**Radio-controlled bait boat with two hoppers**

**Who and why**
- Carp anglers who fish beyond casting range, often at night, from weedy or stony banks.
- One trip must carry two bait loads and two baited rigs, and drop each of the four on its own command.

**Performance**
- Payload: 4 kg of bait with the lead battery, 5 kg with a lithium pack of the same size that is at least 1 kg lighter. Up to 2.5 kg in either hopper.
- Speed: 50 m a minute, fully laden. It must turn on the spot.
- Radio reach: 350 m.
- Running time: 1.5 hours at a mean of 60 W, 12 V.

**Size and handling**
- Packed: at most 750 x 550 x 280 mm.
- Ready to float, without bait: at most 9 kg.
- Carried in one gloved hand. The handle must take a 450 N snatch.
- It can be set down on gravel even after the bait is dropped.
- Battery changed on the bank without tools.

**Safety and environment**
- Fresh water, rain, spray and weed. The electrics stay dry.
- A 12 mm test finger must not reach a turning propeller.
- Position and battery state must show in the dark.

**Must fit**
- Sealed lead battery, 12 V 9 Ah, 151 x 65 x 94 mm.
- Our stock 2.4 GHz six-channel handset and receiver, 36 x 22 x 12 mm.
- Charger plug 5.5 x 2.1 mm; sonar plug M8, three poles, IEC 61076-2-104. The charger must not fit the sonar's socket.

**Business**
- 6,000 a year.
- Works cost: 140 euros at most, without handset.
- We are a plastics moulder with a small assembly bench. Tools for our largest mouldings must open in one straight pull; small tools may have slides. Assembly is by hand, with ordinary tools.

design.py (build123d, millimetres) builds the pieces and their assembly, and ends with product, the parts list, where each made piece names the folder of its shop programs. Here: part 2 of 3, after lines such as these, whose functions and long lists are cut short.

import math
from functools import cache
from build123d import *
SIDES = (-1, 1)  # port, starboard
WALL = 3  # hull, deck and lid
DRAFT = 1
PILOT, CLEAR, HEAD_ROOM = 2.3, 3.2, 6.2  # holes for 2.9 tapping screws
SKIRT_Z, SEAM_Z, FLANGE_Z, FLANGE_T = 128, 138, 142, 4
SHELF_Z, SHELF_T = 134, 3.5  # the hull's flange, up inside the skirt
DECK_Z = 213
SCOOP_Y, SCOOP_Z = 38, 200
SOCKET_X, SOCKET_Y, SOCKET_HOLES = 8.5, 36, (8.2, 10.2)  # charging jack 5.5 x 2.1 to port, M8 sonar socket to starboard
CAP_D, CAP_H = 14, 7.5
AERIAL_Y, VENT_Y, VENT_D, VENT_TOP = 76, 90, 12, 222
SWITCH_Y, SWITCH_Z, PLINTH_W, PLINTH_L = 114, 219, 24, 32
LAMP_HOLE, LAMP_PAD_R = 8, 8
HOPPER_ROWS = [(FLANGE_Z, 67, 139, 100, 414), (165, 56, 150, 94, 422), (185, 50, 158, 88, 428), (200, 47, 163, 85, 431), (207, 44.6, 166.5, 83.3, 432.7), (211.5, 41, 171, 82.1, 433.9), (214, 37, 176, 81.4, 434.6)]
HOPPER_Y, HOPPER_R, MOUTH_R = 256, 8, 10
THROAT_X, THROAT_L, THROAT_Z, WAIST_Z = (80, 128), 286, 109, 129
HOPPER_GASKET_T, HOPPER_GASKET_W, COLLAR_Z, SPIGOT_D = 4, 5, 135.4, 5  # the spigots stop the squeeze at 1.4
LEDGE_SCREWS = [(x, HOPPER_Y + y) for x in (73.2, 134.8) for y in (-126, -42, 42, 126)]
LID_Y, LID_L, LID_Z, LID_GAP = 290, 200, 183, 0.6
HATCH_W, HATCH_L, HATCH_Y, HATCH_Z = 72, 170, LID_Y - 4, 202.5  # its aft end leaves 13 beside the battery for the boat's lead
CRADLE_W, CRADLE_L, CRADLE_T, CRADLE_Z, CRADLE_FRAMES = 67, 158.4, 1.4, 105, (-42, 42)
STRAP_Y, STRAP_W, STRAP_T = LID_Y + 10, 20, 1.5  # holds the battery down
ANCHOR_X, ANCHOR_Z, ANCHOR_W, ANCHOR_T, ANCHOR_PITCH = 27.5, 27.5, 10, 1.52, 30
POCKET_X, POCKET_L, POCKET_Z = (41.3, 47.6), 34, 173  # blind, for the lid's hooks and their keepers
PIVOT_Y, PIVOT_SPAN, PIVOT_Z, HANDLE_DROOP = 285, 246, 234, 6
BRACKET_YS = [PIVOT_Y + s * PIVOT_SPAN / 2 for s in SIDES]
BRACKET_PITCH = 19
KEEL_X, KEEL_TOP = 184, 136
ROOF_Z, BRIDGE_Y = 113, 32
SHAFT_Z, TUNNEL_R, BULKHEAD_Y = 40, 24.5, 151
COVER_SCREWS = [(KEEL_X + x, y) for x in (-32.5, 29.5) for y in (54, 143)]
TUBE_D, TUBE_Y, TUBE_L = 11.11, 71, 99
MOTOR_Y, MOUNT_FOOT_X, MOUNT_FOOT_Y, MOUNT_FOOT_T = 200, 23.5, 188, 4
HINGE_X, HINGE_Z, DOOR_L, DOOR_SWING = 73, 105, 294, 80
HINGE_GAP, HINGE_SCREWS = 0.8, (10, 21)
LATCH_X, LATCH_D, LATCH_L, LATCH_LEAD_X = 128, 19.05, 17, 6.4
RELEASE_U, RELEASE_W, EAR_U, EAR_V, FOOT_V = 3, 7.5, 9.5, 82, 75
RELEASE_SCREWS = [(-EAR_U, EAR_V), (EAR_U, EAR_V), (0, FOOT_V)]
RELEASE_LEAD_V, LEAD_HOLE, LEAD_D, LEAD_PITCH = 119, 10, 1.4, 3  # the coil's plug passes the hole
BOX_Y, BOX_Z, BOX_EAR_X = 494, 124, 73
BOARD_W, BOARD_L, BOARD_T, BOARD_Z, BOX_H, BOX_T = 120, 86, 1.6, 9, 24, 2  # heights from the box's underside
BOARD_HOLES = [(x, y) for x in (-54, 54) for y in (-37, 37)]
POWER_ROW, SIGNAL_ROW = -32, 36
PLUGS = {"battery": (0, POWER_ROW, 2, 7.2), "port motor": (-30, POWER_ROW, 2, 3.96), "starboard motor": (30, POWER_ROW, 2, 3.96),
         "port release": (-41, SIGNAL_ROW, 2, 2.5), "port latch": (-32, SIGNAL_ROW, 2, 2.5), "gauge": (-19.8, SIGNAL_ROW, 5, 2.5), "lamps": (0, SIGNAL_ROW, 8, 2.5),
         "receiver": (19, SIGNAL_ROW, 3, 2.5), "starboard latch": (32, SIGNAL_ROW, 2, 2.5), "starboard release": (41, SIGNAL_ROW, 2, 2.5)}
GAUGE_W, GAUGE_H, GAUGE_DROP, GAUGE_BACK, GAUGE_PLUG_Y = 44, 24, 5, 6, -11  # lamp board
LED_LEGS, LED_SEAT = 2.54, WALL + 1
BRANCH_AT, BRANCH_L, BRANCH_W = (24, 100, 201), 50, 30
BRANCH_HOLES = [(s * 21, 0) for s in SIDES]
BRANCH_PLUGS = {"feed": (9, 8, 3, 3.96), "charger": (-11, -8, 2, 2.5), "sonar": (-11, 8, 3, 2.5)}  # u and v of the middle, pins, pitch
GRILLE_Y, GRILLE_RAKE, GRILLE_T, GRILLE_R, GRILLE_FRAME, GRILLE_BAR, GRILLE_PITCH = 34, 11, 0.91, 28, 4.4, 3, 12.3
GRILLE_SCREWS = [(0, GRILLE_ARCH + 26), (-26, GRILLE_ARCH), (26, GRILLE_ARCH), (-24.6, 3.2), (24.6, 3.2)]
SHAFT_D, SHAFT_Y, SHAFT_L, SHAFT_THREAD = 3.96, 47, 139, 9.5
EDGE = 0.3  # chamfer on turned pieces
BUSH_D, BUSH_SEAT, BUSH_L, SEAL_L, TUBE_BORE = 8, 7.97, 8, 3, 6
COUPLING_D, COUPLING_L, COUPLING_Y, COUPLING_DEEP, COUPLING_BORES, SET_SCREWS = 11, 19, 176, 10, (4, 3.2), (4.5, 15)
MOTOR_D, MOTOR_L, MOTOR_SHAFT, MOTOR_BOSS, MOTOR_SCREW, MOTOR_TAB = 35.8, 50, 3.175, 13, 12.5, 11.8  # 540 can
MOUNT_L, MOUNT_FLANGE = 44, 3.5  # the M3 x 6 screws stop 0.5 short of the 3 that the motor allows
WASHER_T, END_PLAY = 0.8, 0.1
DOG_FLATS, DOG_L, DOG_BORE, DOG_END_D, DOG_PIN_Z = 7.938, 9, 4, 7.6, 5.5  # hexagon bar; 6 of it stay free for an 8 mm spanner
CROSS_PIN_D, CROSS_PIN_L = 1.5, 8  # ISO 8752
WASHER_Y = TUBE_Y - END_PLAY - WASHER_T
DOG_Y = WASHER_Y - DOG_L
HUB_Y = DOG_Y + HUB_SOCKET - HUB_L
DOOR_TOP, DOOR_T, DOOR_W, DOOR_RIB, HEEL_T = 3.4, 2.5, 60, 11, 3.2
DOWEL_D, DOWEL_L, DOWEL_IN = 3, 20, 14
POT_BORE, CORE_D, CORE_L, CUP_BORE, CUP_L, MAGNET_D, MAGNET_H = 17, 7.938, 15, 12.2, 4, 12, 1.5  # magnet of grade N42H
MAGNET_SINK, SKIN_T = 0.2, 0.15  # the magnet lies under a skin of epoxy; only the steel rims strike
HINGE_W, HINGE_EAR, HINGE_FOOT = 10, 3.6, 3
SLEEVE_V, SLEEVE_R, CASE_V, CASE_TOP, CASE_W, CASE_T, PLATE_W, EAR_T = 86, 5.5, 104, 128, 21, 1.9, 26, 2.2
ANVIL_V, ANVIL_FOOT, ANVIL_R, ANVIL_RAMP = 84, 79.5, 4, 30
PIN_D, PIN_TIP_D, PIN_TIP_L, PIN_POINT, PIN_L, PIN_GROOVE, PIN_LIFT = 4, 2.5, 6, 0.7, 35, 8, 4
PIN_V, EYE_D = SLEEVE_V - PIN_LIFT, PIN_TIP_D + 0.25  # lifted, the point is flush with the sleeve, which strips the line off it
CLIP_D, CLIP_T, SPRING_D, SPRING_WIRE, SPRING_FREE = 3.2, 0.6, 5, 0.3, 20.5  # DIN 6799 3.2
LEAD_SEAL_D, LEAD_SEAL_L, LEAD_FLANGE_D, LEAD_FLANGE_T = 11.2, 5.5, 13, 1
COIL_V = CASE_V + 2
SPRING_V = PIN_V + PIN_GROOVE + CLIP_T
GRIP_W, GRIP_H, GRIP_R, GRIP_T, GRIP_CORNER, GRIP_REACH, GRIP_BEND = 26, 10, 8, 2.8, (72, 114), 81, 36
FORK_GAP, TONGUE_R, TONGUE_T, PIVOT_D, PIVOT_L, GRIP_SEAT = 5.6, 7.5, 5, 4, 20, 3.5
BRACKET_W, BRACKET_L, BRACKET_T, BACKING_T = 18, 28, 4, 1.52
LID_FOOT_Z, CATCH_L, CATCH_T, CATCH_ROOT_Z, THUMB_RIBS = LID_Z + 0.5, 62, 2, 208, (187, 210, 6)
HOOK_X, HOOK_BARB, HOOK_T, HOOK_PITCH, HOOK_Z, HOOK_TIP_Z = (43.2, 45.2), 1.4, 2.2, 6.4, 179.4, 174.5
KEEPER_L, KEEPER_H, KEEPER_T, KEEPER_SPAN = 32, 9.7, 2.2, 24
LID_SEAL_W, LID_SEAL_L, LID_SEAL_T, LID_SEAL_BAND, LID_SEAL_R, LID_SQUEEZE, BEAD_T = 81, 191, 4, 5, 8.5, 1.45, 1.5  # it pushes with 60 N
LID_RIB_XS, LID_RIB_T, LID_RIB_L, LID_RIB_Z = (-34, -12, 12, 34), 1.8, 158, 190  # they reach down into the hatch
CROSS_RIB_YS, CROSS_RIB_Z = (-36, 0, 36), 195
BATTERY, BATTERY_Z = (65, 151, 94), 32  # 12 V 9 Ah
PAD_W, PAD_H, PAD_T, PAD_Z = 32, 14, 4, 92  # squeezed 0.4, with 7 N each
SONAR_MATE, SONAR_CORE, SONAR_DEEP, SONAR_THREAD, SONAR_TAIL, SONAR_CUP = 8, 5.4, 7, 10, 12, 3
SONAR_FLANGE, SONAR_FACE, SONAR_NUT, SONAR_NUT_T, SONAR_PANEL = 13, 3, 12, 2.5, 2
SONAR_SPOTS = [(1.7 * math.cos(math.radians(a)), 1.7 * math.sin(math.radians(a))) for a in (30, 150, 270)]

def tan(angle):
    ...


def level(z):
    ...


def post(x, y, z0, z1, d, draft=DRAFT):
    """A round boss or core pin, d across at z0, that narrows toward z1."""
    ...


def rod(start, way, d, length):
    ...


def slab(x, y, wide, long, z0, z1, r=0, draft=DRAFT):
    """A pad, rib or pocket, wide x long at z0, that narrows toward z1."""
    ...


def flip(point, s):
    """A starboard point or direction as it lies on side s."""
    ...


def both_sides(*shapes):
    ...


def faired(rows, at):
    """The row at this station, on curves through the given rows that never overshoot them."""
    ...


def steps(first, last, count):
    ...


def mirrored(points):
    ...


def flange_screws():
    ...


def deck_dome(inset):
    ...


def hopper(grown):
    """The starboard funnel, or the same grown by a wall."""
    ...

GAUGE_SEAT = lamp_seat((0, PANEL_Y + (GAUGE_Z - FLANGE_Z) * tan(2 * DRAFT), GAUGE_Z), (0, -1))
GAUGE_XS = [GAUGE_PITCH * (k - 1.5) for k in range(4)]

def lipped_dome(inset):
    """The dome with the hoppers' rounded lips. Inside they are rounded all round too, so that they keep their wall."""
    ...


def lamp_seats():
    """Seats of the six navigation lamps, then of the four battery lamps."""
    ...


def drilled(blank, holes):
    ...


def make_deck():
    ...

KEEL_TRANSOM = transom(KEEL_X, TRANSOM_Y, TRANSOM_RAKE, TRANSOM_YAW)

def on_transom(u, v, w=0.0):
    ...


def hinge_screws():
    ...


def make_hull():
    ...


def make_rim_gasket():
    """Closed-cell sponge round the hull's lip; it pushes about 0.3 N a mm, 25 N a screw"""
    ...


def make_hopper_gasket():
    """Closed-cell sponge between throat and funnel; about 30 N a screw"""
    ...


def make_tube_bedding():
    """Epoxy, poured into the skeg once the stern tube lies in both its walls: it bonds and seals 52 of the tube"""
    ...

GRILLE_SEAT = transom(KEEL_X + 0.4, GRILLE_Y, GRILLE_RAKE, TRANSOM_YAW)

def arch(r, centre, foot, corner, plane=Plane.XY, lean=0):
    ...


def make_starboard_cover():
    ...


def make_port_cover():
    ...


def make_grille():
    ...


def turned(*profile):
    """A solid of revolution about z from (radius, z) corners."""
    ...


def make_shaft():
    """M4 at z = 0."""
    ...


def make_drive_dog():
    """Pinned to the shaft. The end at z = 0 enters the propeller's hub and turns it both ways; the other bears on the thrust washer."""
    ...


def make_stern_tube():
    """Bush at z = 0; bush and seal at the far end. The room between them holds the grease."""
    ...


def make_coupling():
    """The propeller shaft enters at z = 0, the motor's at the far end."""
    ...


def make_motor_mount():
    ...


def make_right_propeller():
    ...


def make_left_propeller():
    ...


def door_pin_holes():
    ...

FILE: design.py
def make_door():
    under, latch = DOOR_TOP - DOOR_T, LATCH_X - HINGE_X
    swing = math.radians(DOOR_SWING)
    normal, down = Vector(-math.sin(swing), math.cos(swing)), Vector(-math.cos(swing), -math.sin(swing))
    heel = normal * (ROOF_Z - HINGE_Z)  # this rib lies on the tunnel roof when the door is open
    toe = heel + down * DOOR_RIB
    with BuildPart() as door:
        with BuildSketch(Plane.XZ):
            Polygon((DOOR_W, DOOR_TOP), (-6.3, DOOR_TOP), heel, toe, (toe.X + HEEL_T, toe.Y), (heel.X + HEEL_T + 0.4, under), (DOOR_W, under), align=None)
        extrude(amount=DOOR_L / 2, both=True)
        add(slab(0, 0, 200, DOOR_L, toe.Y, DOOR_TOP, draft=0.5), mode=Mode.INTERSECT)
        ribs = [slab(x, 0, 1.8, DOOR_L - 2, under + 0.5, -6.5, draft=0.7) for x in (27, DOOR_W - 2.5)]
        ribs += [slab(DOOR_W / 2 - 4.8, y, DOOR_W + 4.6, 1.8, under + 0.5, -6, draft=0.7) for y in steps(-DOOR_L / 2 + 22, DOOR_L / 2 - 22, 5)]
        ribs += [slab(-4.8, s * (DOOR_L / 2 - y), 5.2, 2, under + 0.5, toe.Y + 1, draft=0.7) for s in SIDES for y in (1.5, 11)]  # tie the knuckles to the heel
        knuckles = [slab(0, s * (DOOR_L / 2 - 8.2), 6.4, 16, under + 0.5, -3.2, draft=DRAFT) for s in SIDES]
        add([*ribs, *knuckles, post(latch, 0, DOOR_TOP, -2, LATCH_D + 4, 0.5)])
        add([post(latch, 0, THROAT_Z - HINGE_Z - CUP_L, DOOR_TOP + 1, LATCH_D + 0.1, -0.5), *door_pin_holes()], mode=Mode.SUBTRACT)
    return door.part


def hinge_drilling():
    return [(Vector(0, 0, 0), Vector(0, 1, 0), DOWEL_D + 0.2, HINGE_EAR + 1)]


def hinge_moulding():
    roof = ROOF_Z - HINGE_Z
    with BuildPart() as hinge:
        add(slab(0, 13, HINGE_W, 26, roof, roof - HINGE_FOOT, 1))
        add(slab(0, HINGE_EAR / 2 + 0.2, HINGE_W - 1, HINGE_EAR, roof - 1, -4.2))
        chamfer(hinge.edges().group_by(Axis.Z)[0].filter_by(Axis.Y), 2)
        with Locations(*[(0, y, roof) for y in HINGE_SCREWS]):
            Hole(CLEAR / 2)
    return hinge.part


def make_door_hinge():
    return drilled(hinge_moulding(), hinge_drilling())


def make_latch_core():
    """Magnet, core, pot and cup close an iron circuit that holds 38 to 57 N (17 N across 0.5 of dirt) against 14 N of load.
    The coil gives 103 ampere-turns a volt: it cancels the pull at 8.8 V (9.9 V when 30 K warmer), and from there up pushes the door off."""
    with BuildPart() as core:
        Cylinder(CORE_D / 2, CORE_L, align=(Align.CENTER, Align.CENTER, Align.MIN))
        chamfer(core.edges().filter_by(GeomType.CIRCLE), EDGE)
    return core.part


def cup(long, bore, deep):
    """Its mouth is at z = 0."""
    with BuildPart() as piece:
        Cylinder(LATCH_D / 2, long, align=(Align.CENTER, Align.CENTER, Align.MIN))
        chamfer(piece.edges().filter_by(GeomType.CIRCLE), EDGE)
        add(rod((0, 0, 0), (0, 0, 1), bore, deep), mode=Mode.SUBTRACT)
    return piece.part


def pot_drilling():
    return [(Vector(LATCH_LEAD_X, 0, LATCH_L), Vector(0, 0, -1), 3, LATCH_L - CORE_L + 1.2)]


def make_latch_pot():
    return drilled(cup(LATCH_L, POT_BORE, CORE_L), pot_drilling())


def make_door_cup():
    return cup(CUP_L, CUP_BORE, MAGNET_H + MAGNET_SINK)


def make_magnet_skin():
    """Epoxy over and round the magnet, whose face is at z = 0."""
    return turned((0, 0), (MAGNET_D / 2, 0), (MAGNET_D / 2, -MAGNET_H), (CUP_BORE / 2, -MAGNET_H), (CUP_BORE / 2, SKIN_T), (0, SKIN_T))


# ---------------------------------------------------------------- line release: y up the transom, z away from it

def release_core():
    """Room for coil, spring and pin, the anvil's eye, and the window for the leads and their seal; all open to the top."""
    axis = Plane((0, 0, RELEASE_W), (1, 0, 0), (0, 1, 0)).location
    with BuildPart() as core:
        add([axis * room for room in (slab(0, 0, CASE_W - 2 * CASE_T - 0.5, 2 * (RELEASE_W - CASE_T) - 0.3, COIL_V, CASE_TOP + 1, 1, -0.5),
                                      post(0, 0, PIN_V + PIN_TIP_L, COIL_V + 1, 7.5, -0.5), post(0, 0, ANVIL_FOOT - 1, SLEEVE_V + 3, EYE_D - 0.1, -0.5))])
        extrude(arch(LEAD_FLANGE_D / 2 + 0.3, -RELEASE_LEAD_V, -CASE_TOP - 1, 0.1, Plane((0, 0, 0), (1, 0, 0), (0, 0, -1)), -DRAFT), -CASE_T - 0.5)
    return core.part


def anvil():
    """A line pressed in from astern rides up this ramp, under the pin's point, and lifts it.
    Ahead of the pin the ramp stands above the point, so a pull astern meets only the pin's side."""
    ramp = Plane((0, PIN_V + 0.1, RELEASE_W + EYE_D / 2), z_dir=(0, 1, tan(ANVIL_RAMP)))
    with BuildPart() as lip:
        with BuildSketch(Plane.XZ.offset(-ANVIL_FOOT + 1)):
            add(arch(ANVIL_R, RELEASE_W, 0.5, 0.5, lean=-DRAFT))
        extrude(amount=ANVIL_FOOT - SLEEVE_V)
        for plane in (ramp, Plane((0, ANVIL_V, RELEASE_W), z_dir=(0, 1, tan(DRAFT))), Plane((0, ANVIL_FOOT, RELEASE_W), z_dir=(0, -1, tan(DRAFT)))):
            split(bisect_by=plane, keep=Keep.BOTTOM)
    return lip.part


def make_release_housing():
    with BuildPart() as housing:
        add(slab(0, (CASE_V + CASE_TOP) / 2, CASE_W, CASE_TOP - CASE_V, 0, 2 * RELEASE_W))
        fillet(housing.edges().group_by(Axis.Z)[-1].filter_by(Axis.Y), 1.2)
        with BuildSketch(Plane.XZ.offset(1 - SLEEVE_V)):
            add(arch(SLEEVE_R, RELEASE_W, -1, 0.5, lean=-DRAFT))
        extrude(amount=SLEEVE_V - CASE_V - 2)
        for plane in (Plane.XY, Plane((0, SLEEVE_V, RELEASE_W), z_dir=(0, 1, -tan(DRAFT)))):
            split(bisect_by=plane, keep=Keep.TOP)
        with BuildSketch():  # back plate and ears
            with Locations((0, EAR_V)):
                SlotCenterToCenter(2 * EAR_U, 7)
            with Locations((0, (FOOT_V + SLEEVE_V) / 2)):
                SlotCenterToCenter(SLEEVE_V - FOOT_V, 7, rotation=90)
            with Locations((0, EAR_V + 3)):
                Rectangle(2 * SLEEVE_R - 1, 4)
        extrude(amount=EAR_T, taper=DRAFT)
        add([anvil(), slab(0, (CASE_V + CASE_TOP) / 2, PLATE_W, CASE_TOP - CASE_V, 0, EAR_T)])
        add([release_core(), *(rod((u, v, 0), (0, 0, 1), 2.4, EAR_T) for u, v in RELEASE_SCREWS)], mode=Mode.SUBTRACT)
    return housing.part


def make_lead_seal():
    """Squeezed by a tenth in the transom's hole, it shuts round the coil's two leads; its flange only stops it, and leaves room for the leads' roots"""
    r = LEAD_SEAL_D / 2
    with BuildPart() as seal:
        add(turned((0, -LEAD_SEAL_L), (LEAD_HOLE / 2 - 0.5, -LEAD_SEAL_L), (r, -WALL - 0.5), (r, 0), (LEAD_FLANGE_D / 2, 0), (LEAD_FLANGE_D / 2, LEAD_FLANGE_T), (0, LEAD_FLANGE_T)))
        with GridLocations(LEAD_PITCH, 0, 2, 1):
            Hole(LEAD_D / 2)
    return seal.part


def ring(outer, bore, long):
    with BuildPart() as piece:
        with BuildSketch():
            Circle(outer / 2)
            Circle(bore / 2, mode=Mode.SUBTRACT)
        extrude(amount=long)
    return piece.part


def make_release_spring():
    return ring(SPRING_D, SPRING_D - 2 * SPRING_WIRE, COIL_V - SPRING_V)


# ---------------------------------------------------------------- handle, about its pivots; both halves are drawn open side down

def grip_path():
    leg = [(0, PIVOT_SPAN / 2), (-22, PIVOT_SPAN / 2), (-GRIP_CORNER[0], GRIP_CORNER[1])]
    with BuildLine() as path:
        FilletPolyline(*[(x, -y) for x, y in leg], (-GRIP_REACH, 0), *leg[::-1], radius=[120, GRIP_BEND, 850, GRIP_BEND, 120])
    return path.wire()


def grip_screws():
    return [(p.X, p.Y) for p in (grip_path() @ t for t in (0.056, 0.245, 0.5, 0.755, 0.944))]


def grip_body(inset):
    half, high = GRIP_W / 2 - inset, GRIP_H - inset
    with BuildSketch(Plane((0, -PIVOT_SPAN / 2, 0), (0, 1, 0), (1, 0, 0))) as section:
        Polygon((-half, 0), (half, 0), (half - high * tan(2), high), (high * tan(2) - half, high), align=None)
        fillet(section.vertices().group_by(Axis.Y)[-1], GRIP_R - inset)
    with BuildPart() as body:
        sweep(section.sketch, grip_path())
        for y in (0, PIVOT_SPAN):
            revolve(Pos(0, y) * section.sketch, Axis.Y, 90)
        stop = Plane((-TONGUE_R - 0.3 - inset, 0, 0), z_dir=(1, 0, tan(HANDLE_DROOP + 1.8)))  # the slot's end lies on the bracket when the handle is down
        add([slab(0, s * PIVOT_SPAN / 2, 40, FORK_GAP + 2 * inset, 0, 12, draft=-DRAFT).split(stop) for s in SIDES], mode=Mode.SUBTRACT)
    return body.part


def pivot_grooves():
    return [rod((0, (s * PIVOT_SPAN - PIVOT_L) / 2 - 0.2, 0), (0, 1, 0), PIVOT_D + 0.04, PIVOT_L + 0.4) for s in SIDES]


def grip_shell():
    with BuildSketch(Plane((0, -PIVOT_SPAN / 2, 0), (0, 1, 0), (1, 0, 0))) as rib:
        Polygon((-1, -1), (1, -1), (1.2, GRIP_H), (-1.2, GRIP_H), align=None)
    with BuildPart() as room:
        add(grip_body(GRIP_T))
        sweep(rib.sketch, grip_path(), mode=Mode.SUBTRACT)  # centre rib
        add([slab(0, s * PIVOT_SPAN / 2, PIVOT_D + 2, GRIP_W + 2, -1, GRIP_H, draft=-DRAFT) for s in SIDES], mode=Mode.SUBTRACT)  # saddles for the pins
    with BuildPart() as shell:
        add(grip_body(0))
        add([room.part, *pivot_grooves()], mode=Mode.SUBTRACT)
    return shell.part


def make_upper_grip():
    with BuildPart() as grip:
        add(grip_shell())
        add([post(x, y, 0, GRIP_H - 1, 7.6, -DRAFT) for x, y in grip_screws()])
        for x, y in grip_screws():
            add([post(x, y, GRIP_SEAT, GRIP_H + 1, 4.5, -DRAFT), post(x, y, 1.2, -1, 4.9, -DRAFT), post(x, y, 0, GRIP_H, 2.4, 0)], mode=Mode.SUBTRACT)
    return grip.part


def make_lower_grip():
    with BuildPart() as grip:
        add(grip_shell())
        add([post(x, y, -1.2, GRIP_H - 1, 4.7, -DRAFT) for x, y in grip_screws()])  # these pilot the upper half
        add([post(x, y, -1.3, GRIP_H - GRIP_T - 0.3, 1.85, 0.5) for x, y in grip_screws()], mode=Mode.SUBTRACT)
    return grip.part


def bracket_drilling():
    return [(Vector(0, -TONGUE_T / 2, PIVOT_Z - DECK_Z), Vector(0, 1, 0), PIVOT_D + 0.1, TONGUE_T + 1)]


def bracket_moulding():
    with BuildPart() as tongue:
        extrude(arch(TONGUE_R, PIVOT_Z - DECK_Z, 1, 0.5, Plane.XZ, -3), TONGUE_T, both=True)
        add(slab(0, 0, 40, TONGUE_T + 0.4, 0, 40), mode=Mode.INTERSECT)
    with BuildPart() as bracket:
        add(slab(0, 0, BRACKET_W, BRACKET_L, 0, BRACKET_T, 2, 2))
        chamfer(bracket.faces().sort_by(Axis.Z)[-1].edges(), 0.4)
        add(tongue.part)
        with Locations(*[(0, s * BRACKET_PITCH / 2, BRACKET_T) for s in SIDES]):
            Hole(1.7)
    return bracket.part


def make_handle_bracket():
    return drilled(bracket_moulding(), bracket_drilling())


def make_backing_plate():
    """Spreads the handle's pull under the deck"""
    with BuildPart() as plate:
        with BuildSketch():
            RectangleRounded(30, BRACKET_L, 3)
            with GridLocations(0, BRACKET_PITCH, 1, 2):
                Circle(1.7, mode=Mode.SUBTRACT)
        extrude(amount=BACKING_T)
    return plate.part


# ---------------------------------------------------------------- lid and battery

def spine(inset, long, z):
    with BuildPart() as body:
        add(deck_dome(inset) - both_sides(hopper(inset)) if inset else lipped_dome(0))
        add(slab(0, LID_Y, 120, long, z, 225, draft=-DRAFT), mode=Mode.INTERSECT)
    return body.part


def lid_hooks():
    """Four ribs inside the starboard catch; their barbs lie under the keeper"""
    back, front = HOOK_X
    with BuildPart() as hooks:
        with BuildSketch(Plane.XZ.offset(-LID_Y)):
            Polygon((back - 0.4, CATCH_ROOT_Z - 1), (back, HOOK_TIP_Z), (back + 1.2, HOOK_TIP_Z), (front + HOOK_BARB, HOOK_Z - 0.6), (front + HOOK_BARB, HOOK_Z),
                    (front, HOOK_Z), (front, LID_FOOT_Z), (52, LID_FOOT_Z), (52, CATCH_ROOT_Z - 1), align=None)
        extrude(amount=CATCH_L / 2, both=True)
        add(hopper(CATCH_T / 2), mode=Mode.SUBTRACT)
        add(Compound([slab(45, LID_Y + HOOK_PITCH * (k - 1.5), 20, HOOK_T - 0.1, HOOK_TIP_Z - 1, CATCH_ROOT_Z, draft=-0.5) for k in range(4)]), mode=Mode.INTERSECT)
    return hooks.part


def lid_ribs():
    """They carry the seal's push from the lid's ends to its catches, across the slits: it stays squeezed by 25 to 34% all round, new or crept"""
    root, bead, seal = DECK_Z - 2, (LID_SEAL_L - LID_SEAL_BAND) / 2, HATCH_Z + LID_SEAL_T
    half = [(bead, root), (bead, seal), (bead - LID_SEAL_BAND / 2, seal), (LID_RIB_L / 2, HATCH_Z + 1), (LID_RIB_L / 2 - 12, LID_RIB_Z)]
    with BuildPart() as ribs:
        with BuildSketch(Plane((0, LID_Y, 0), (0, 1, 0), (1, 0, 0))):
            Polygon(*half[::-1], *mirrored(half), align=None)
        extrude(amount=HATCH_W / 2, both=True)
        add(Compound([slab(x, LID_Y, LID_RIB_T, LID_L, root, LID_RIB_Z, draft=0.5) for x in LID_RIB_XS]), mode=Mode.INTERSECT)
        add([slab(0, LID_Y + y, 2 * LID_RIB_XS[-1], LID_RIB_T, root, CROSS_RIB_Z, draft=0.5) for y in CROSS_RIB_YS])
    return ribs.part


def make_catch_keeper():
    """A bridge that stands on y = 0 in the deck's pocket"""
    with BuildPart() as keeper:
        with BuildSketch():
            Rectangle(KEEPER_L, KEEPER_H, align=(Align.CENTER, Align.MIN))
            Rectangle(KEEPER_SPAN, HOOK_Z - POCKET_Z, align=(Align.CENTER, Align.MIN), mode=Mode.SUBTRACT)
        extrude(amount=KEEPER_T)
    return keeper.part


def make_lid():
    """Finger and thumb press both catches in, with 22 N, and the seal lifts the lid."""
    land, wide, long = HATCH_Z + LID_SEAL_T - LID_SQUEEZE, LID_SEAL_W - LID_SEAL_BAND, LID_SEAL_L - LID_SEAL_BAND
    r = LID_SEAL_R - LID_SEAL_BAND / 2
    with BuildPart() as lid:
        add(spine(0, LID_L - 2 * LID_GAP, LID_FOOT_Z))
        add(spine(WALL, LID_L + 2, LID_Z - 1), mode=Mode.SUBTRACT)
        add(slab(0, LID_Y, 120, CATCH_L, LID_Z - 1, CATCH_ROOT_Z, draft=0).cut(*both_sides(hopper(CATCH_T))), mode=Mode.SUBTRACT)  # the catches are thinner
        with BuildPart(mode=Mode.PRIVATE) as bead:  # presses the seal
            add(slab(0, LID_Y, wide + BEAD_T, long + BEAD_T, land, DECK_Z - 2, r + BEAD_T / 2, -DRAFT))
            add(slab(0, LID_Y, wide - BEAD_T, long - BEAD_T, land, DECK_Z, r - BEAD_T / 2), mode=Mode.SUBTRACT)
        add([bead.part, *both_sides(lid_hooks()), lid_ribs()])
        with BuildSketch(Plane.XZ.offset(-LID_Y)):  # thumb ribs
            with Locations(*[(s * (faired(HOPPER_ROWS, z)[1] - 0.45), z) for s in SIDES for z in steps(*THUMB_RIBS)]):
                SlotOverall(2, 1.4)
        extrude(amount=CATCH_L / 2 - 3, both=True)
        add(both_sides(*(slab(55, LID_Y + s * CATCH_L / 2, 29, 1.5, LID_Z - 2, 220, draft=0) for s in SIDES)), mode=Mode.SUBTRACT)  # slits free the catches
    return lid.part


def make_lid_seal():
    with BuildPart() as seal:
        with BuildSketch():
            RectangleRounded(LID_SEAL_W, LID_SEAL_L, LID_SEAL_R)
            RectangleRounded(LID_SEAL_W - 2 * LID_SEAL_BAND, LID_SEAL_L - 2 * LID_SEAL_BAND, LID_SEAL_R - LID_SEAL_BAND, mode=Mode.SUBTRACT)
        extrude(amount=LID_SEAL_T)
    return seal.part


def make_battery_pad():
    with BuildPart() as pad:
        with BuildSketch():
            RectangleRounded(PAD_W, PAD_H, 3)
        extrude(amount=PAD_T)
    return pad.part


def make_strap_anchor():
    """Bridges two bosses on the keel's floor; the hold-down strap passes under it"""
    with BuildPart() as anchor:
        with BuildSketch():
            RectangleRounded(ANCHOR_W, ANCHOR_PITCH + ANCHOR_W, 3)
            with GridLocations(0, ANCHOR_PITCH, 1, 2):
                Circle(CLEAR / 2, mode=Mode.SUBTRACT)
        extrude(amount=ANCHOR_T)
    return anchor.part


# ---------------------------------------------------------------- electrics

def make_box_tray():
    """Keeps the control board out of the bilge"""
    wide, long = BOARD_W + 3, BOARD_L + 3
    with BuildPart() as tray:
        add(slab(0, 0, wide + 2 * BOX_T + 0.8, long + 2 * BOX_T + 0.8, 0, BOX_H, 5.4, 0.6))
        add(slab(0, 0, 2 * BOX_EAR_X + 11, 14, 0, BOX_T, 5))
        add(slab(0, 0, wide, long, BOX_T, BOX_H + 1, 3, -0.6), mode=Mode.SUBTRACT)
        add([post(x, y, BOARD_Z, 1, 6.2, -DRAFT) for x, y in BOARD_HOLES])
        add([post(x, y, BOARD_Z + 0.1, BOX_T - 0.2, PILOT + 0.1, 0.5) for x, y in BOARD_HOLES], mode=Mode.SUBTRACT)
        with Locations(*[(s * BOX_EAR_X, 0, BOX_T) for s in SIDES]):
            Hole(CLEAR / 2)
    return tray.part


def make_box_lid():
    """Its columns clamp the board; the leads plug in through the two slots"""
    foot = BOARD_Z + BOARD_T
    with BuildPart() as lid:
        add(slab(0, 0, BOARD_W + 7.2, BOARD_L + 7.2, BOX_H, BOX_H + BOX_T, 5.5))
        add([post(x, y, foot, BOX_H + 1, 9, -0.7) for x, y in BOARD_HOLES])
        add([*(post(x, y, foot + BOX_T, BOX_H + 3, HEAD_ROOM - 0.2, -0.7) for x, y in BOARD_HOLES), *(post(x, y, foot - 1, BOX_H, CLEAR, 0) for x, y in BOARD_HOLES),
             *(slab(0, y, 92, 14, BOX_H - 1, BOX_H + 3, 3, -DRAFT) for y in (POWER_ROW, SIGNAL_ROW))], mode=Mode.SUBTRACT)
    return lid.part


def make_control_board():
    with BuildPart() as board:
        with BuildSketch():
            RectangleRounded(BOARD_W, BOARD_L, 3)
            with Locations(*BOARD_HOLES):
                Circle(CLEAR / 2, mode=Mode.SUBTRACT)
        extrude(amount=BOARD_T)
    return board.part


def make_lamp_board():
    """The four battery lamps stand on y = 0"""
    with BuildPart() as board:
        with BuildSketch():
            with Locations((0, -GAUGE_DROP)):
                RectangleRounded(GAUGE_W, GAUGE_H, 2)
            with Locations(*[(x + s * LED_LEGS / 2, 0) for x in GAUGE_XS for s in SIDES]):
                Circle(0.45, mode=Mode.SUBTRACT)
        extrude(amount=BOARD_T)
    return board.part


def make_socket_board():
    """Fuses both deck sockets, and keeps the battery's voltage off the charging jack"""
    with BuildPart() as board:
        with BuildSketch():
            RectangleRounded(BRANCH_L, BRANCH_W, 3)
            with Locations(*BRANCH_HOLES):
                Circle(CLEAR / 2, mode=Mode.SUBTRACT)
        extrude(amount=BOARD_T)
    return board.part


def make_lamp_bezel():
    """Takes a 5 mm LED from behind."""
    shank = LAMP_HOLE / 2 - 0.05
    with BuildPart() as bezel:
        add(turned((2.55, -WALL), (shank - 0.3, -WALL), (shank - 0.04, 0.4 - WALL), (shank, 0), (5.2, 0), (5.15, 1.2), (3.9, 2.7), (2.62, 2.7)))
    return bezel.part


def cap_head(z):
    """A cap's head from z up, with its pull tab."""
    with BuildPart() as head:
        add(post(0, 0, z, CAP_H, CAP_D))
        fillet(head.edges().group_by(Axis.Z)[-1], 1)
        add(slab(8, 0, 8, 6, z, z + 1.5, 2))
    return head.part


def make_sonar_cap():
    """It lies on the socket's flange, and its hollow stub grips in the M8 thread."""
    with BuildPart() as cap:
        add([cap_head(SONAR_FACE), post(0, 0, SONAR_FACE, -1, SONAR_MATE + 0.2)])
        add(post(0, 0, -1.1, CAP_H - 2.5, SONAR_CORE + 0.3, 0.5), mode=Mode.SUBTRACT)
    return cap.part


def make_socket_cap():
    """Its skirt grips the jack's flange, and its stud fills the mouth."""
    with BuildPart() as cap:
        add(cap_head(0))
        add(post(0, 0, -0.1, 5, 9.85, 0.5), mode=Mode.SUBTRACT)
        add(post(0, 0, 5.5, 0, 5.7, 0.5))
    return cap.part


# ---------------------------------------------------------------- bought parts

def pan_screw(d, long, head, high, point):
    with BuildPart() as screw:
        add(turned((0, -long), (d * (0.1 if point else 0.38), -long), (d / 2, d * (0.8 if point else 0.12) - long), (d / 2, 0), (head / 2, 0), (head / 2, high / 2), (head * 0.32, high), (0, high)))
        with BuildSketch(level(high)):  # cross recess
            Rectangle(head / 2, d / 5)
            Rectangle(d / 5, head / 2)
        extrude(amount=-high / 2, mode=Mode.SUBTRACT)
    return screw.part


def make_tapping_screw(d, long):
    return pan_screw(d, long, 1.9 * d, 0.83 * d, True)


def make_m3_screw(long):
    return pan_screw(3, long, 5.6, 2.4, False)


def make_set_screw():
    with BuildPart() as screw:
        add(turned((0, -3), (1.15, -3), (1.5, -2.65), (1.5, 0), (0, 0)))
        with BuildSketch():
            RegularPolygon(0.75, 6, major_radius=False)
        extrude(amount=-1.2, mode=Mode.SUBTRACT)
    return screw.part


def make_nut(d, flats, high, collar=0.0):
    with BuildPart() as nut:
        with BuildSketch():
            RegularPolygon(flats / 2, 6, major_radius=False)
        extrude(amount=high)
        if collar:
            add(post(0, 0, high, high + collar, flats * 0.94, 14))
        Hole(d / 2)
    return nut.part


def make_dowel(d, long):
    with BuildPart() as dowel:
        Cylinder(d / 2, long, align=(Align.CENTER, Align.CENTER, Align.MIN))
        chamfer(dowel.edges().filter_by(GeomType.CIRCLE), min(d / 10, 0.2 if long < d else 0.4))
    return dowel.part


def make_cross_pin():
    with BuildPart() as pin:
        Cylinder(CROSS_PIN_D / 2, CROSS_PIN_L)
        chamfer(pin.edges().filter_by(GeomType.CIRCLE), 0.15)
        Hole(CROSS_PIN_D / 2 - 0.3)
        with Locations((CROSS_PIN_D / 2, 0)):
            Box(CROSS_PIN_D, 0.18, CROSS_PIN_L, mode=Mode.SUBTRACT)  # the slot
    return pin.part


def make_bush():
    with BuildPart() as bush:
        add(ring(BUSH_D, 4, BUSH_L))
        chamfer(bush.edges().filter_by(GeomType.CIRCLE), 0.2)
    return bush.part


def make_shaft_seal():
    return turned((4, 0), (4, SEAL_L), (2.3, SEAL_L), (1.88, 1.3), (1.88, 0.6), (2.5, 0.3), (2.8, 2.2), (3.3, 2.2), (3.3, 0))


def make_e_clip():
    with BuildPart() as clip:
        add(ring(7, CLIP_D, CLIP_T))
        with Locations((3.5, 0)):
            Box(7, 2.7, 3 * CLIP_T, mode=Mode.SUBTRACT)
    return clip.part


def make_motor():
    down = Align.CENTER, Align.CENTER, Align.MAX
    with BuildPart() as motor:
        Cylinder(MOTOR_D / 2, MOTOR_L - 7, align=down)
        fillet(motor.faces().sort_by(Axis.Z)[-1].edges(), 0.9)
        add([post(0, 0, 7 - MOTOR_L, -MOTOR_L, MOTOR_D - 1, 0), post(0, 0, -MOTOR_L - 3, 4.5, MOTOR_BOSS, 0)])  # end cap, bearing bosses
        Cylinder(MOTOR_SHAFT / 2 + 0.02, 11, mode=Mode.SUBTRACT)
        with Locations(*[(s * MOTOR_TAB, 0, -MOTOR_L) for s in SIDES]):
            Box(0.4, 3.6, 6, align=down)  # terminals
        with Locations(*[(s * MOTOR_SCREW, 0) for s in SIDES]):
            Cylinder(1.5, 6, mode=Mode.SUBTRACT)
        with Locations(*[(0, s * MOTOR_D / 2, -12) for s in SIDES]):
            Box(12.5, 4, 12, mode=Mode.SUBTRACT)  # cooling windows
    return motor.part


def make_motor_shaft():
    with BuildPart() as shaft:
        add(post(0, 0, -5.4, 13, MOTOR_SHAFT, 0))
        chamfer(shaft.edges().group_by(Axis.Z)[-1], 0.2)
    return shaft.part


def make_latch_coil():
    with BuildPart() as coil:
        add(make_dowel(POT_BORE - 0.1, CORE_L - 0.5))
        Hole(CORE_D / 2 + 0.05)
    return coil.part


def make_release_coil():
    """Potted coil; the bore ends at its fixed core."""
    with BuildPart() as coil:
        add(slab(0, 0, CASE_W - 2 * CASE_T - 0.6, 2 * (RELEASE_W - CASE_T) - 0.4, 0, CASE_TOP - COIL_V, 1.2, 0))
        add(post(0, 0, 0, PIN_V + PIN_L + PIN_LIFT - COIL_V, PIN_D + 0.15, 0), mode=Mode.SUBTRACT)
    return coil.part


def make_release_pin():
    """The point is at z = 0; the shoulder rests on the sleeve's floor, and the thick end runs in the coil."""
    tip, r = PIN_TIP_D / 2, PIN_D / 2
    with BuildPart() as pin:
        add(turned((0, 0), (0.1, 0), (tip, PIN_POINT), (tip, PIN_TIP_L), (r, PIN_TIP_L), (r, PIN_L - 0.3), (r - 0.3, PIN_L), (0, PIN_L)))
        with BuildSketch(level(PIN_GROOVE)):
            Circle(PIN_D)
            Circle(CLIP_D / 2, mode=Mode.SUBTRACT)
        extrude(amount=CLIP_T + 0.1, mode=Mode.SUBTRACT)
    return pin.part


def make_led():
    with BuildPart() as led:
        add(post(0, 0, 0, 8.6, 5, 0))
        fillet(led.edges().group_by(Axis.Z)[-1], 2.45)
        add([post(0, 0, 0, 1, 5.8, 0), *(slab(s * LED_LEGS / 2, 0, 0.5, 0.5, 0, -4, draft=0) for s in SIDES)])
    return led.part


def make_socket():
    return turned((0, -13), (3.25, -13), (3.25, -8), (4, -8), (4, 0), (5, 0), (5, 2), (2.8, 2), (2.8, -7), (1, -7), (1, -0.5), (0, -0.5))


def make_sonar_socket():
    with BuildPart() as shell:
        add([post(0, 0, -SONAR_TAIL, 0, SONAR_THREAD, 0), post(0, 0, 0, SONAR_FACE, SONAR_FLANGE, 0)])
        chamfer(shell.edges().group_by(Axis.Z)[-1], 0.4)
        Hole(SONAR_MATE / 2)
    return shell.part


def make_sonar_insert():
    with BuildPart() as insert:
        add([post(0, 0, -SONAR_TAIL, z, d, 0) for z, d in ((SONAR_FACE - SONAR_DEEP, SONAR_MATE - 0.06), (SONAR_FACE - 0.5, SONAR_CORE))])
        add(slab(0, SONAR_CORE / 2, 0.9, 0.7, SONAR_FACE, SONAR_FACE - SONAR_DEEP, draft=0), mode=Mode.SUBTRACT)  # keyway
        with Locations(*SONAR_SPOTS):
            Hole(0.73)
    return insert.part


def make_sonar_contacts():
    with BuildPart() as contacts:
        add([post(x, y, -SONAR_TAIL - SONAR_CUP, SONAR_FACE - 0.8, 1.4, 0) for x, y in SONAR_SPOTS])
        with Locations(*[(x, y, SONAR_FACE - 0.8) for x, y in SONAR_SPOTS]):
            Hole(0.52, SONAR_DEEP)
    return contacts.part


def make_sonar_nut():
    with BuildPart() as nut:
        with BuildSketch(level(-SONAR_PANEL)):
            RegularPolygon(SONAR_NUT / 2, 6, major_radius=False)
            Circle(SONAR_THREAD / 2 + 0.04, mode=Mode.SUBTRACT)
        extrude(amount=-SONAR_NUT_T)
    return nut.part


def make_aerial_base():
    return turned((1.2, -7), (3, -7), (3, 0), (4.8, 0), (4.8, 8), (4, 9), (1.2, 9))

def make_aerial_stud():
    return turned((0, -9), (1.8, -9), (1.8, -7), (1.2, -7), (1.2, 9), (3, 9), (3, 10), (1.75, 10), (1.75, 16), (1.2, 16.6), (0, 16.6))


def make_switch():
    with BuildPart() as housing:
        add(slab(0, 0, 21, 15, 0, 2, 1, 0))
        chamfer(housing.faces().sort_by(Axis.Z)[-1].edges(), 0.5)
        add(slab(0, 0, 18.9, 12.7, 0, -12.5, draft=0))
        with BuildSketch(Plane.XZ):  # snap wedges, pressed in by the panel
            Polygon((9.4, -0.8), (9.6, -0.8), (9.65, -2), (10.2, -3), (9.4, -8.1), align=None)
            mirror(about=Plane.YZ)
        extrude(amount=2.86, both=True)
        add([slab(0, 0, 16.9, 11.3, -4.6, 3, draft=0), rod((0, -6.1, 1), (0, 1, 0), 1.3, 12.2)], mode=Mode.SUBTRACT)
        add([slab(x, 0, 0.8, 4.8, -12.5, -20, draft=0) for x in (-7, 0, 7)])  # tabs: lamp, load, supply
        add(rod((-8, 0, -17), (1, 0, 0), 1.37, 16), mode=Mode.SUBTRACT)
    return housing.part


def make_rocker():
    """Switched off."""
    with BuildPart() as rocker:
        with BuildSketch(Plane(Pos(0, 0, 1) * Rot(0, -10, 0) * Rot(90, 0, 0))):
            Circle(8.3)
            Polygon((0, 1.3), (-8.3, 2.76), (-8.3, -2), (8.3, -2), (8.3, 2.76), align=None, mode=Mode.INTERSECT)
        extrude(amount=5.5, both=True)
        add(rod((0, -6.05, 1), (0, 1, 0), 1.2, 12.1))
    return rocker.part


def make_switch_boot():
    with BuildPart() as boot:
        add(slab(0, 0, 23.4, 17.4, 0, 8.5, 2.2, 3))
        fillet(boot.faces().sort_by(Axis.Z)[-1].edges(), 1.5)
        add(slab(0, 0, 20.9, 14.9, 0, 7.5, 1, 0), mode=Mode.SUBTRACT)
    return boot.part


BATTERY_TABS = [(s * 22, 62) for s in SIDES]


def make_battery():
    with BuildPart() as battery:
        add(slab(0, 0, *BATTERY[:2], 0, BATTERY[2], 3, 0))
        add([slab(x, y, 6.3, 0.8, BATTERY[2], BATTERY[2] + 7, draft=0) for x, y in BATTERY_TABS])
    return battery.part


def make_battery_strap():
    """Sticks to the battery's sides, and stands over it as a loop."""
    half, high = BATTERY[0] / 2, BATTERY[2] + 40
    with BuildPart() as strap:
        for grown, mode in ((0.25, Mode.ADD), (0, Mode.SUBTRACT)):
            extrude(arch(half + grown, high - half, 20 + grown, 0.1, Plane.XZ), 8, both=True, mode=mode)
        split(bisect_by=level(25), keep=Keep.TOP)
    return strap.part


def make_hold_down_strap():
    """Under both anchors and over the battery, drawn tight through its ring and closed on itself; it holds 300 N, 12 g"""
    wide, high = BATTERY[0], BATTERY_Z + BATTERY[2] - ANCHOR_Z
    with BuildPart() as strap:
        with BuildSketch(Plane.XZ):
            with Locations((0, high / 2)):
                RectangleRounded(wide + 2 * STRAP_T, high + 2 * STRAP_T, STRAP_T)
                Rectangle(wide, high, mode=Mode.SUBTRACT)
            with Locations((3, high + STRAP_T)):
                Rectangle(wide - 11, 2 * STRAP_T)  # the tail
        extrude(amount=STRAP_W / 2, both=True)
        with BuildSketch(level(high)):  # the ring
            with Locations((8 - wide / 2, 0)):
                RectangleRounded(11, STRAP_W + 6, 3)
                Rectangle(6, STRAP_W + 1, mode=Mode.SUBTRACT)
        extrude(amount=2.5)
    return strap.part


def make_block(wide, long, high):
    """The outside of a small boxed unit."""
    with BuildPart() as unit:
        add(slab(0, 0, wide, long, 0, high, 2, 0))
        chamfer(unit.faces().sort_by(Axis.Z)[-1].edges(), 0.8)
    return unit.part


# ---------------------------------------------------------------- places

def facing(origin, z, x=None):
    return Plane(origin, x_dir=x, z_dir=z).location


def sided(plane, s):
    """A starboard plane as it lies on side s."""
    return facing(flip(plane.origin, s), flip(plane.z_dir, s), flip(plane.x_dir, s) * s)


def on_shaft(s, y, way=1):
    """On a propeller's axis, z forward (or aft) and x up."""
    return facing((s * KEEL_X, y, SHAFT_Z), (0, way, 0), (0, 0, 1))


def on_release(s, v):
    """On a release pin's axis, z up the transom."""
    return sided(Plane(on_transom(0, v, RELEASE_W), KEEL_TRANSOM.x_dir, KEEL_TRANSOM.y_dir), s)


def on_case(s):
    return sided(KEEL_TRANSOM.shift_origin(on_transom(0, 0)), s)


def on_door(s):
    return Pos(s * HINGE_X, HOPPER_Y, HINGE_Z) * Rot(0, 0, 90 - 90 * s)


UP, DOWN, AHEAD, ASTERN = (0, 0, 1), (0, 0, -1), (0, 1, 0), (0, -1, 0)
BOARD_TOP = BOX_Z + BOARD_Z + BOARD_T
BATTERY_TOP = BATTERY_Z + BATTERY[2]
FUSE, FUSE_AT, PLUG, PLUG_AT, RECEIVER = (14, 34, 13), (6, LID_Y + 41), (16, 30, 9), (18, LID_Y - 36), (36, 22, 12)
HANDLE = Pos(0, PIVOT_Y, PIVOT_Z) * Rot(0, -HANDLE_DROOP, 0)
HANDLE_SWING = 180 + 2 * HANDLE_DROOP
SWITCH = Pos(0, SWITCH_Y, SWITCH_Z) * Rot(0, 0, 90)
LAMP_BOARD = facing(GAUGE_SEAT.from_local_coords((0, 0, -GAUGE_BACK)), -GAUGE_SEAT.z_dir, -GAUGE_SEAT.x_dir)
SOCKET_BOARD = facing(BRANCH_AT, DOWN, AHEAD)
JACK, SONAR = (Pos(s * SOCKET_X, SOCKET_Y, SCOOP_Z) for s in SIDES)
PAD_Y = CRADLE_L / 2 - (CRADLE_Z - PAD_Z) * tan(0.5)


def spot(place, *point):
    return (place * Pos(*point)).position


def lead(d, colour, *points):
    """One wire through points; it leaves and meets its terminals in line with the next point."""
    points = [Vector(p) for p in points]
    legs = [(b - a).normalized() for a, b in zip(points, points[1:])]
    ways = [legs[0], *((a + b).normalized() for a, b in zip(legs, legs[1:])), legs[-1]]
    return {"d": d, "finish": f"{colour} plastic", "through": [["hull", [round(v, 2) for v in p], [round(v, 3) for v in way]] for p, way in zip(points, ways)]}


def lane(x, z):
    """The straight run on a tunnel roof, clear of the battery's way out."""
    return [(x, y, z) for y in steps(190, 390, 4)]


def service_loop(x):
    """From under the deck down into the centre keel, and up over the board box: 250 of slack, to plug in with the deck held open."""
    return [(x, y, z) for y, z in ((418, 186), (392, 155), (388, 85), (410, 58), (432, 85), (434, 145), (460, 176), (510, 178))]


def u_turn(start, end, way):
    """Half a circle that bulges this way."""
    start, end = Vector(start), Vector(end)
    middle, spoke = (start + end) / 2, (start - end) / 2
    return [middle + spoke * math.cos(t) + Vector(way) * spoke.length * math.sin(t) for t in steps(0, math.pi, 6)]


def into(plug, pin):
    """Down through the box lid's slot to a pin of a socket on the control board."""
    x, y, pins, pitch = PLUGS[plug]
    return [(x + (pin - (pins - 1) / 2) * pitch, BOX_Y + y, z) for z in (BOX_Z + BOX_H + 6, BOX_Z + BOX_H - 8, BOARD_TOP)]


def branch(plug, pin):
    """Up to a pin of a socket on the socket board."""
    u, v, pins, pitch = BRANCH_PLUGS[plug]
    return [spot(SOCKET_BOARD, u + (pin - (pins - 1) / 2) * pitch, v, z) for z in (15, BOARD_T)]


def twin(d, starts, way, plug, pins=(0, 1)):
    """A red and a black wire, side by side along a way, from two terminals to a plug."""
    return [lead(d, colour, *start, *(Vector(p) + Vector(0, 0, k * (d + 0.2)) for p in way), *into(plug, pin))
            for k, (colour, start, pin) in enumerate(zip(("red", "black"), starts, pins))]


def harness():
    wires, seats = [], [seat.location for seat in lamp_seats()]
    for k, (s, side) in enumerate(zip(SIDES, ("port", "starboard"))):
        way = lambda *points: [flip(Vector(p), s) for p in points]
        tabs = [[spot(on_shaft(s, MOTOR_Y, -1), t * MOTOR_TAB, 0, -MOTOR_L - back) for back in (6, 16)] for t in SIDES]
        wires += twin(2.6, tabs, way((182, 330, 75), (165, 410, 135), (115, 448, 158), (55, 460, 174)), f"{side} motor")
        coil = [way(*((LATCH_X + LATCH_LEAD_X + dx, HOPPER_Y + t * 0.7, z) for dx, z in ((0, THROAT_Z + CORE_L), (0, WAIST_Z), (8, WAIST_Z + 5)))) for t in SIDES]
        wires += twin(1.2, coil, way((158, 275, 132), (160, 420, 146), (105, 500, 166), (48, 529, 172)), f"{side} latch")
        coil = [[spot(on_case(s), t * LEAD_PITCH / 2, RELEASE_LEAD_V, w) for w in (CASE_T + 0.2, -8, -20)] for t in SIDES]
        wires += twin(LEAD_D, coil, way((192, 90, 125), (195, 300, 130), (172, 440, 146), (112, 510, 162), (56, 531, 167)), f"{side} release")
        # One wire to a contact: the anode lead goes on from lamp to lamp, and each cathode has its own.
        anode, cathode = ([[spot(seat, t * LED_LEGS / 2, 0, -LED_SEAT - back) for back in (4, 10)] for seat in seats[k:6:2]] for t in SIDES)
        runs = [way((180, 75, 180), (186, 300, 184), (168, 432, 184), (115, 454, 186)), way((178, 424, 176), (150, 452, 180), (105, 458, 186)),
                way((122, 560, 178), (106, 500, 184), (84, 466, 188)), way((126, 560, 176), (112, 500, 182), (88, 468, 186))]
        for n, (start, run) in enumerate(zip([*cathode, anode[2]], runs)):
            pin = (1, 2, 3, 0)[n]
            x = 16 - 2 * pin
            wires.append(lead(1.2, "black" if pin else "red", *start, *run, *way((x + 22, 444 + 2 * n, 192), *service_loop(x)), *into("lamps", 7 - pin if k else pin)))
        wires += [lead(1.2, "red", *anode[2], *way((138, 560, 176), (166, 480, 176), (178, 424, 172)), *anode[1][::-1]),
                  lead(1.2, "red", *anode[1], *way((180, 392, 178), (188, 300, 180), (184, 75, 176)), *anode[0][::-1])]
    tab = lambda x: [spot(SWITCH, x, 0, z) for z in (-20, -30)]
    jack = lambda t: [spot(JACK, t * 1.5, 0, z) for z in (-13, -20)]
    sonar = lambda k: [spot(SONAR, *SONAR_SPOTS[k], -SONAR_TAIL - z) for z in (SONAR_CUP, 11)]
    jumper = lambda x, pin: [tab(x)[0], *u_turn(spot(SWITCH, x, 0, pin[0].Z - SWITCH_Z), pin[0], DOWN), pin[1]]
    cell = lambda k: [(BATTERY_TABS[k][0], LID_Y + BATTERY_TABS[k][1] - y, BATTERY_TOP + 5) for y in (0, 12)]  # flag terminals
    fuse = lambda t: [(FUSE_AT[0], FUSE_AT[1] + t * (FUSE[1] / 2 + y), BATTERY_TOP + 5) for y in (0, 4)]
    plug = lambda s, t: [(PLUG_AT[0] + s * 4, PLUG_AT[1] + t * (PLUG[1] / 2 + y), BATTERY_TOP + 5) for y in (0, 8)]
    tail = lambda x: [(x, y, z) for y, z in ((212, 131), (196, 114), (192, 85), (172, 64), (152, 85))]  # lets the plug be lifted out and laid on the deck
    radio = lambda s: [(s * (RECEIVER[0] / 2 + x), BOX_Y, BOX_Z + BOX_H + BOX_T + 6) for x in (0, 8)]
    ribbon = [(-4, 50, 150), (-44, 130, 130), *lane(-59, 125), (-54, 435, 152), (-46, 485, 180), (-26, 520, 178)]
    return wires + [
        lead(2.6, "red", cell(1)[0], *u_turn(*((x, LID_Y + BATTERY_TABS[1][1] + 4, BATTERY_TOP + 5) for x in (BATTERY_TABS[1][0], FUSE_AT[0])), AHEAD), fuse(1)[0]),
        lead(2.6, "red", *fuse(-1), (FUSE_AT[0] + 3, STRAP_Y, BATTERY_TOP + 5), *plug(1, 1)[::-1]),
        lead(2.6, "black", *cell(0), *plug(-1, 1)[::-1]),
        lead(2.6, "red", *plug(1, -1), *tail(22), (4, 130, 155), *tab(7)[::-1]),
        lead(2.6, "red", *tab(0), (14, 120, 162), (48, 150, 128), *lane(63, 121), (38, 428, 152), (6, 450, 174), *into("battery", 1)),
        lead(2.6, "black", *plug(-1, -1), *tail(11), (-22, 144, 116), (-54, 160, 123), *lane(-64, 121), (-38, 428, 152), (-6, 450, 174), *into("battery", 0)),
        lead(2.6, "black", *plug(-1, -1), *tail(15), (18, 122, 138), (29, 106, 166), *branch("feed", 0)),
        lead(2.6, "red", *jumper(0, branch("feed", 1))),
        lead(2.6, "red", *jumper(7, branch("feed", 2))),
        lead(1.4, "black", *jack(1), (-3, 48, 169), (12, 76, 174), *branch("charger", 0)),
        lead(1.4, "red", *jack(-1), (-6, 48, 165), (11, 78, 170), *branch("charger", 1)),
        lead(1.4, "red", *sonar(0), (15, 47, 168), (28, 74, 174), *branch("sonar", 0)),
        lead(1.4, "black", *sonar(1), (11, 46, 165), (28, 78, 170), *branch("sonar", 1)),
        lead(1.4, "black", *jumper(-7, branch("sonar", 2))),
        lead(1.8, "grey", (0, AERIAL_Y, DECK_Z - 9), (0, AERIAL_Y, 192), (-22, 100, 165), (-52, 150, 134), *lane(-64, 126), (-56, 435, 146), (-46, 482, 158), *radio(-1)[::-1]),
        *(lead(1, colour, *(Vector(p) + Vector(0, 0, 1.2 * (k - 1)) for p in (*radio(1), (34, BOX_Y + 12, 162), (22, BOX_Y + 31, 165))), *into("receiver", k))
          for k, colour in enumerate(("black", "white", "red"))),
        *(lead(1, "grey" if k else "red", *(spot(LAMP_BOARD, (k - 2) * 2.5, GAUGE_PLUG_Y, z) for z in (BOARD_T, 8)),
               *(Vector(p) + Vector(0, 0, 1.1 * (k - 2)) for p in ribbon), *into("gauge", k)) for k in range(5))]


if __name__ == "__main__":
    screw, long_screw = make_tapping_screw(2.9, 9.5), make_tapping_screw(2.9, 13)
    hopper_gasket, grille, grille_screw = make_hopper_gasket(), make_grille(), make_tapping_screw(1.7, 5)
    tube, bush, seal, shaft, coupling, set_screw = make_stern_tube(), make_bush(), make_shaft_seal(), make_shaft(), make_coupling(), make_set_screw()
    mount, motor, motor_shaft, motor_screw = make_motor_mount(), make_motor(), make_motor_shaft(), make_m3_screw(6)
    washer, dog, cross_pin, lock_nut = ring(9, 4.3, WASHER_T), make_drive_dog(), make_cross_pin(), make_nut(4, 7, 3.2, 1.8)
    door, hinge, door_pin, magnet, latch = make_door(), make_door_hinge(), make_dowel(DOWEL_D, DOWEL_L), make_dowel(MAGNET_D, MAGNET_H), make_latch_coil()
    core, pot, door_cup, keeper = make_latch_core(), make_latch_pot(), make_door_cup(), make_catch_keeper()
    case, coil, pin, clip, spring, case_screw = make_release_housing(), make_release_coil(), make_release_pin(), make_e_clip(), make_release_spring(), make_tapping_screw(2.2, 9.5)
    bracket, backing, bracket_screw, bracket_nut = make_handle_bracket(), make_backing_plate(), make_m3_screw(14), make_nut(3, 5.5, 2.4, 1.6)
    pivot, grip_screw, pad = make_dowel(PIVOT_D, PIVOT_L), make_tapping_screw(2.2, 9.5), make_battery_pad()
    bedding, magnet_skin, lead_seal = make_tube_bedding(), make_magnet_skin(), make_lead_seal()
    bezel, led, anchor = make_lamp_bezel(), make_led(), make_strap_anchor()
    bolts = [(0, y + s * BRACKET_PITCH / 2) for y in BRACKET_YS for s in SIDES]
    assembly = Compound(children=[
        Location() * make_hull(),  # Hull-1
        Location() * make_deck(),  # Deck-1
        Pos(0, 0, SHELF_Z) * make_rim_gasket(),  # Rim gasket-1
        *[Pos(s * sum(THROAT_X) / 2, HOPPER_Y, COLLAR_Z) * hopper_gasket for s in SIDES],  # Hopper gasket
        *[facing((x, y, SHELF_Z - SHELF_T), DOWN) * screw for x, y in flange_screws()],  # Flange screw
        *[Pos(s * x, y, FLANGE_Z) * long_screw for s in SIDES for x, y in LEDGE_SCREWS],  # Ledge screw
        Location() * make_port_cover(),  # Port intake cover-1
        Location() * make_starboard_cover(),  # Starboard intake cover-1
        *[facing((s * x, y, SHAFT_Z - WALL), DOWN) * screw for s in SIDES for x, y in COVER_SCREWS],  # Cover screw
        *[sided(GRILLE_SEAT, s) * grille for s in SIDES],  # Grille
        *[sided(GRILLE_SEAT, s) * Pos(x, y, GRILLE_T) * grille_screw for s in SIDES for x, y in GRILLE_SCREWS],  # Grille screw
        *[on_shaft(s, TUBE_Y) * tube for s in SIDES],  # Stern tube
        *[Pos(s * KEEL_X, 0, 0) * bedding for s in SIDES],  # Tube bedding
        *[on_shaft(s, y) * bush for s in SIDES for y in (TUBE_Y, TUBE_Y + TUBE_L - SEAL_L - BUSH_L)],  # Shaft bush
        *[on_shaft(s, TUBE_Y + TUBE_L - SEAL_L) * seal for s in SIDES],  # Shaft seal
        *[on_shaft(s, SHAFT_Y) * shaft for s in SIDES],  # Propeller shaft
        *[on_shaft(s, COUPLING_Y) * coupling for s in SIDES],  # Coupling
        *[Pos(s * KEEL_X, COUPLING_Y + y, SHAFT_Z + d / 2 + 3) * set_screw for s in SIDES for y, d in zip(SET_SCREWS, (SHAFT_D, MOTOR_SHAFT))],  # Set screw
        *[on_shaft(s, MOTOR_Y, -1) * mount for s in SIDES],  # Motor mount
        *[on_shaft(s, MOTOR_Y, -1) * motor for s in SIDES],  # Motor
        *[on_shaft(s, MOTOR_Y, -1) * motor_shaft for s in SIDES],  # Motor shaft
        *[on_shaft(s, MOTOR_Y, -1) * Pos(t * MOTOR_SCREW, 0, MOUNT_FLANGE) * motor_screw for s in SIDES for t in SIDES],  # Motor screw
        *[Pos(s * KEEL_X + t * MOUNT_FOOT_X, MOUNT_FOOT_Y, SHAFT_Z + MOUNT_FOOT_T / 2) * long_screw for s in SIDES for t in SIDES],  # Mount screw
        *[on_shaft(s, WASHER_Y) * washer for s in SIDES],  # Thrust washer
        *[on_shaft(s, DOG_Y) * dog for s in SIDES],  # Drive dog
        *[on_shaft(s, DOG_Y + DOG_PIN_Z) * Rot(90, 0, 0) * cross_pin for s in SIDES],  # Cross pin
        on_shaft(-1, HUB_Y) * make_left_propeller(),  # Left propeller-1
        on_shaft(1, HUB_Y) * make_right_propeller(),  # Right propeller-1
        *[on_shaft(s, HUB_Y, -1) * lock_nut for s in SIDES],  # Propeller nut
        *[on_door(s) * door for s in SIDES],  # Hopper door
        *[on_door(s) * facing((0, t * (DOOR_L / 2 - DOWEL_IN), 0), (0, t, 0)) * door_pin for s in SIDES for t in SIDES],  # Door pin
        *[Pos(s * LATCH_X, HOPPER_Y, THROAT_Z - MAGNET_SINK - MAGNET_H) * magnet for s in SIDES],  # Door magnet
        *[Pos(s * LATCH_X, HOPPER_Y, THROAT_Z - MAGNET_SINK) * magnet_skin for s in SIDES],  # Magnet skin
        *[facing((s * LATCH_X, HOPPER_Y, THROAT_Z), DOWN) * door_cup for s in SIDES],  # Door cup
        *[Pos(s * LATCH_X, HOPPER_Y, THROAT_Z) * Rot(0, 0, 90 - 90 * s) * pot for s in SIDES],  # Latch pot
        *[Pos(s * LATCH_X, HOPPER_Y, THROAT_Z + 0.5) * latch for s in SIDES],  # Latch coil
        *[Pos(s * LATCH_X, HOPPER_Y, THROAT_Z) * core for s in SIDES],  # Latch core
        *[Pos(s * HINGE_X, HOPPER_Y + t * (DOOR_L / 2 + HINGE_GAP), HINGE_Z) * Rot(0, 0, 90 - 90 * t) * hinge for s in SIDES for t in SIDES],  # Door hinge
        *[facing((s * x, y, ROOF_Z - HINGE_FOOT), DOWN) * screw for s in SIDES for x, y in hinge_screws()],  # Hinge screw
        *[on_case(s) * case for s in SIDES],  # Release housing
        *[on_release(s, COIL_V) * coil for s in SIDES],  # Release coil
        *[on_release(s, PIN_V) * pin for s in SIDES],  # Release pin
        *[on_release(s, SPRING_V - CLIP_T) * clip for s in SIDES],  # Release clip
        *[on_release(s, SPRING_V) * spring for s in SIDES],  # Release spring
        *[on_case(s) * Pos(u, v, EAR_T) * case_screw for s in SIDES for u, v in RELEASE_SCREWS],  # Release screw
        *[on_case(s) * Pos(0, RELEASE_LEAD_V) * lead_seal for s in SIDES],  # Lead seal
        *[Pos(0, y, DECK_Z) * bracket for y in BRACKET_YS],  # Handle bracket
        *[Pos(0, y, DECK_Z - WALL - BACKING_T) * backing for y in BRACKET_YS],  # Backing plate
        *[Pos(x, y, DECK_Z + BRACKET_T) * bracket_screw for x, y in bolts],  # Bracket screw
        *[facing((x, y, DECK_Z - WALL - BACKING_T), DOWN, (1, 0, 0)) * bracket_nut for x, y in bolts],  # Bracket nut
        *[facing((0, y - PIVOT_L / 2, PIVOT_Z), AHEAD) * pivot for y in BRACKET_YS],  # Handle pin
        HANDLE * make_upper_grip(),  # Upper handle half-1
        HANDLE * Rot(180, 0, 0) * make_lower_grip(),  # Lower handle half-1
        *[HANDLE * Pos(x, y, GRIP_SEAT) * grip_screw for x, y in grip_screws()],  # Handle screw
        Location() * make_lid(),  # Battery lid-1
        *[facing((s * (POCKET_X[1] - (LID_Z - POCKET_Z) * tan(0.5)), LID_Y, POCKET_Z), (-s, 0, tan(0.5)), (0, -s, 0)) * keeper for s in SIDES],  # Catch keeper
        Pos(0, LID_Y, HATCH_Z) * make_lid_seal(),  # Lid seal-1
        *[facing((0, LID_Y + s * PAD_Y, PAD_Z), (0, -s, tan(0.5)), (1, 0, 0)) * pad for s in SIDES],  # Battery pad
        Pos(0, LID_Y, BATTERY_Z) * make_battery(),  # Battery-1
        Pos(0, LID_Y - 12, BATTERY_Z) * make_battery_strap(),  # Battery strap-1
        *[Pos(s * ANCHOR_X, STRAP_Y, ANCHOR_Z) * anchor for s in SIDES],  # Strap anchor
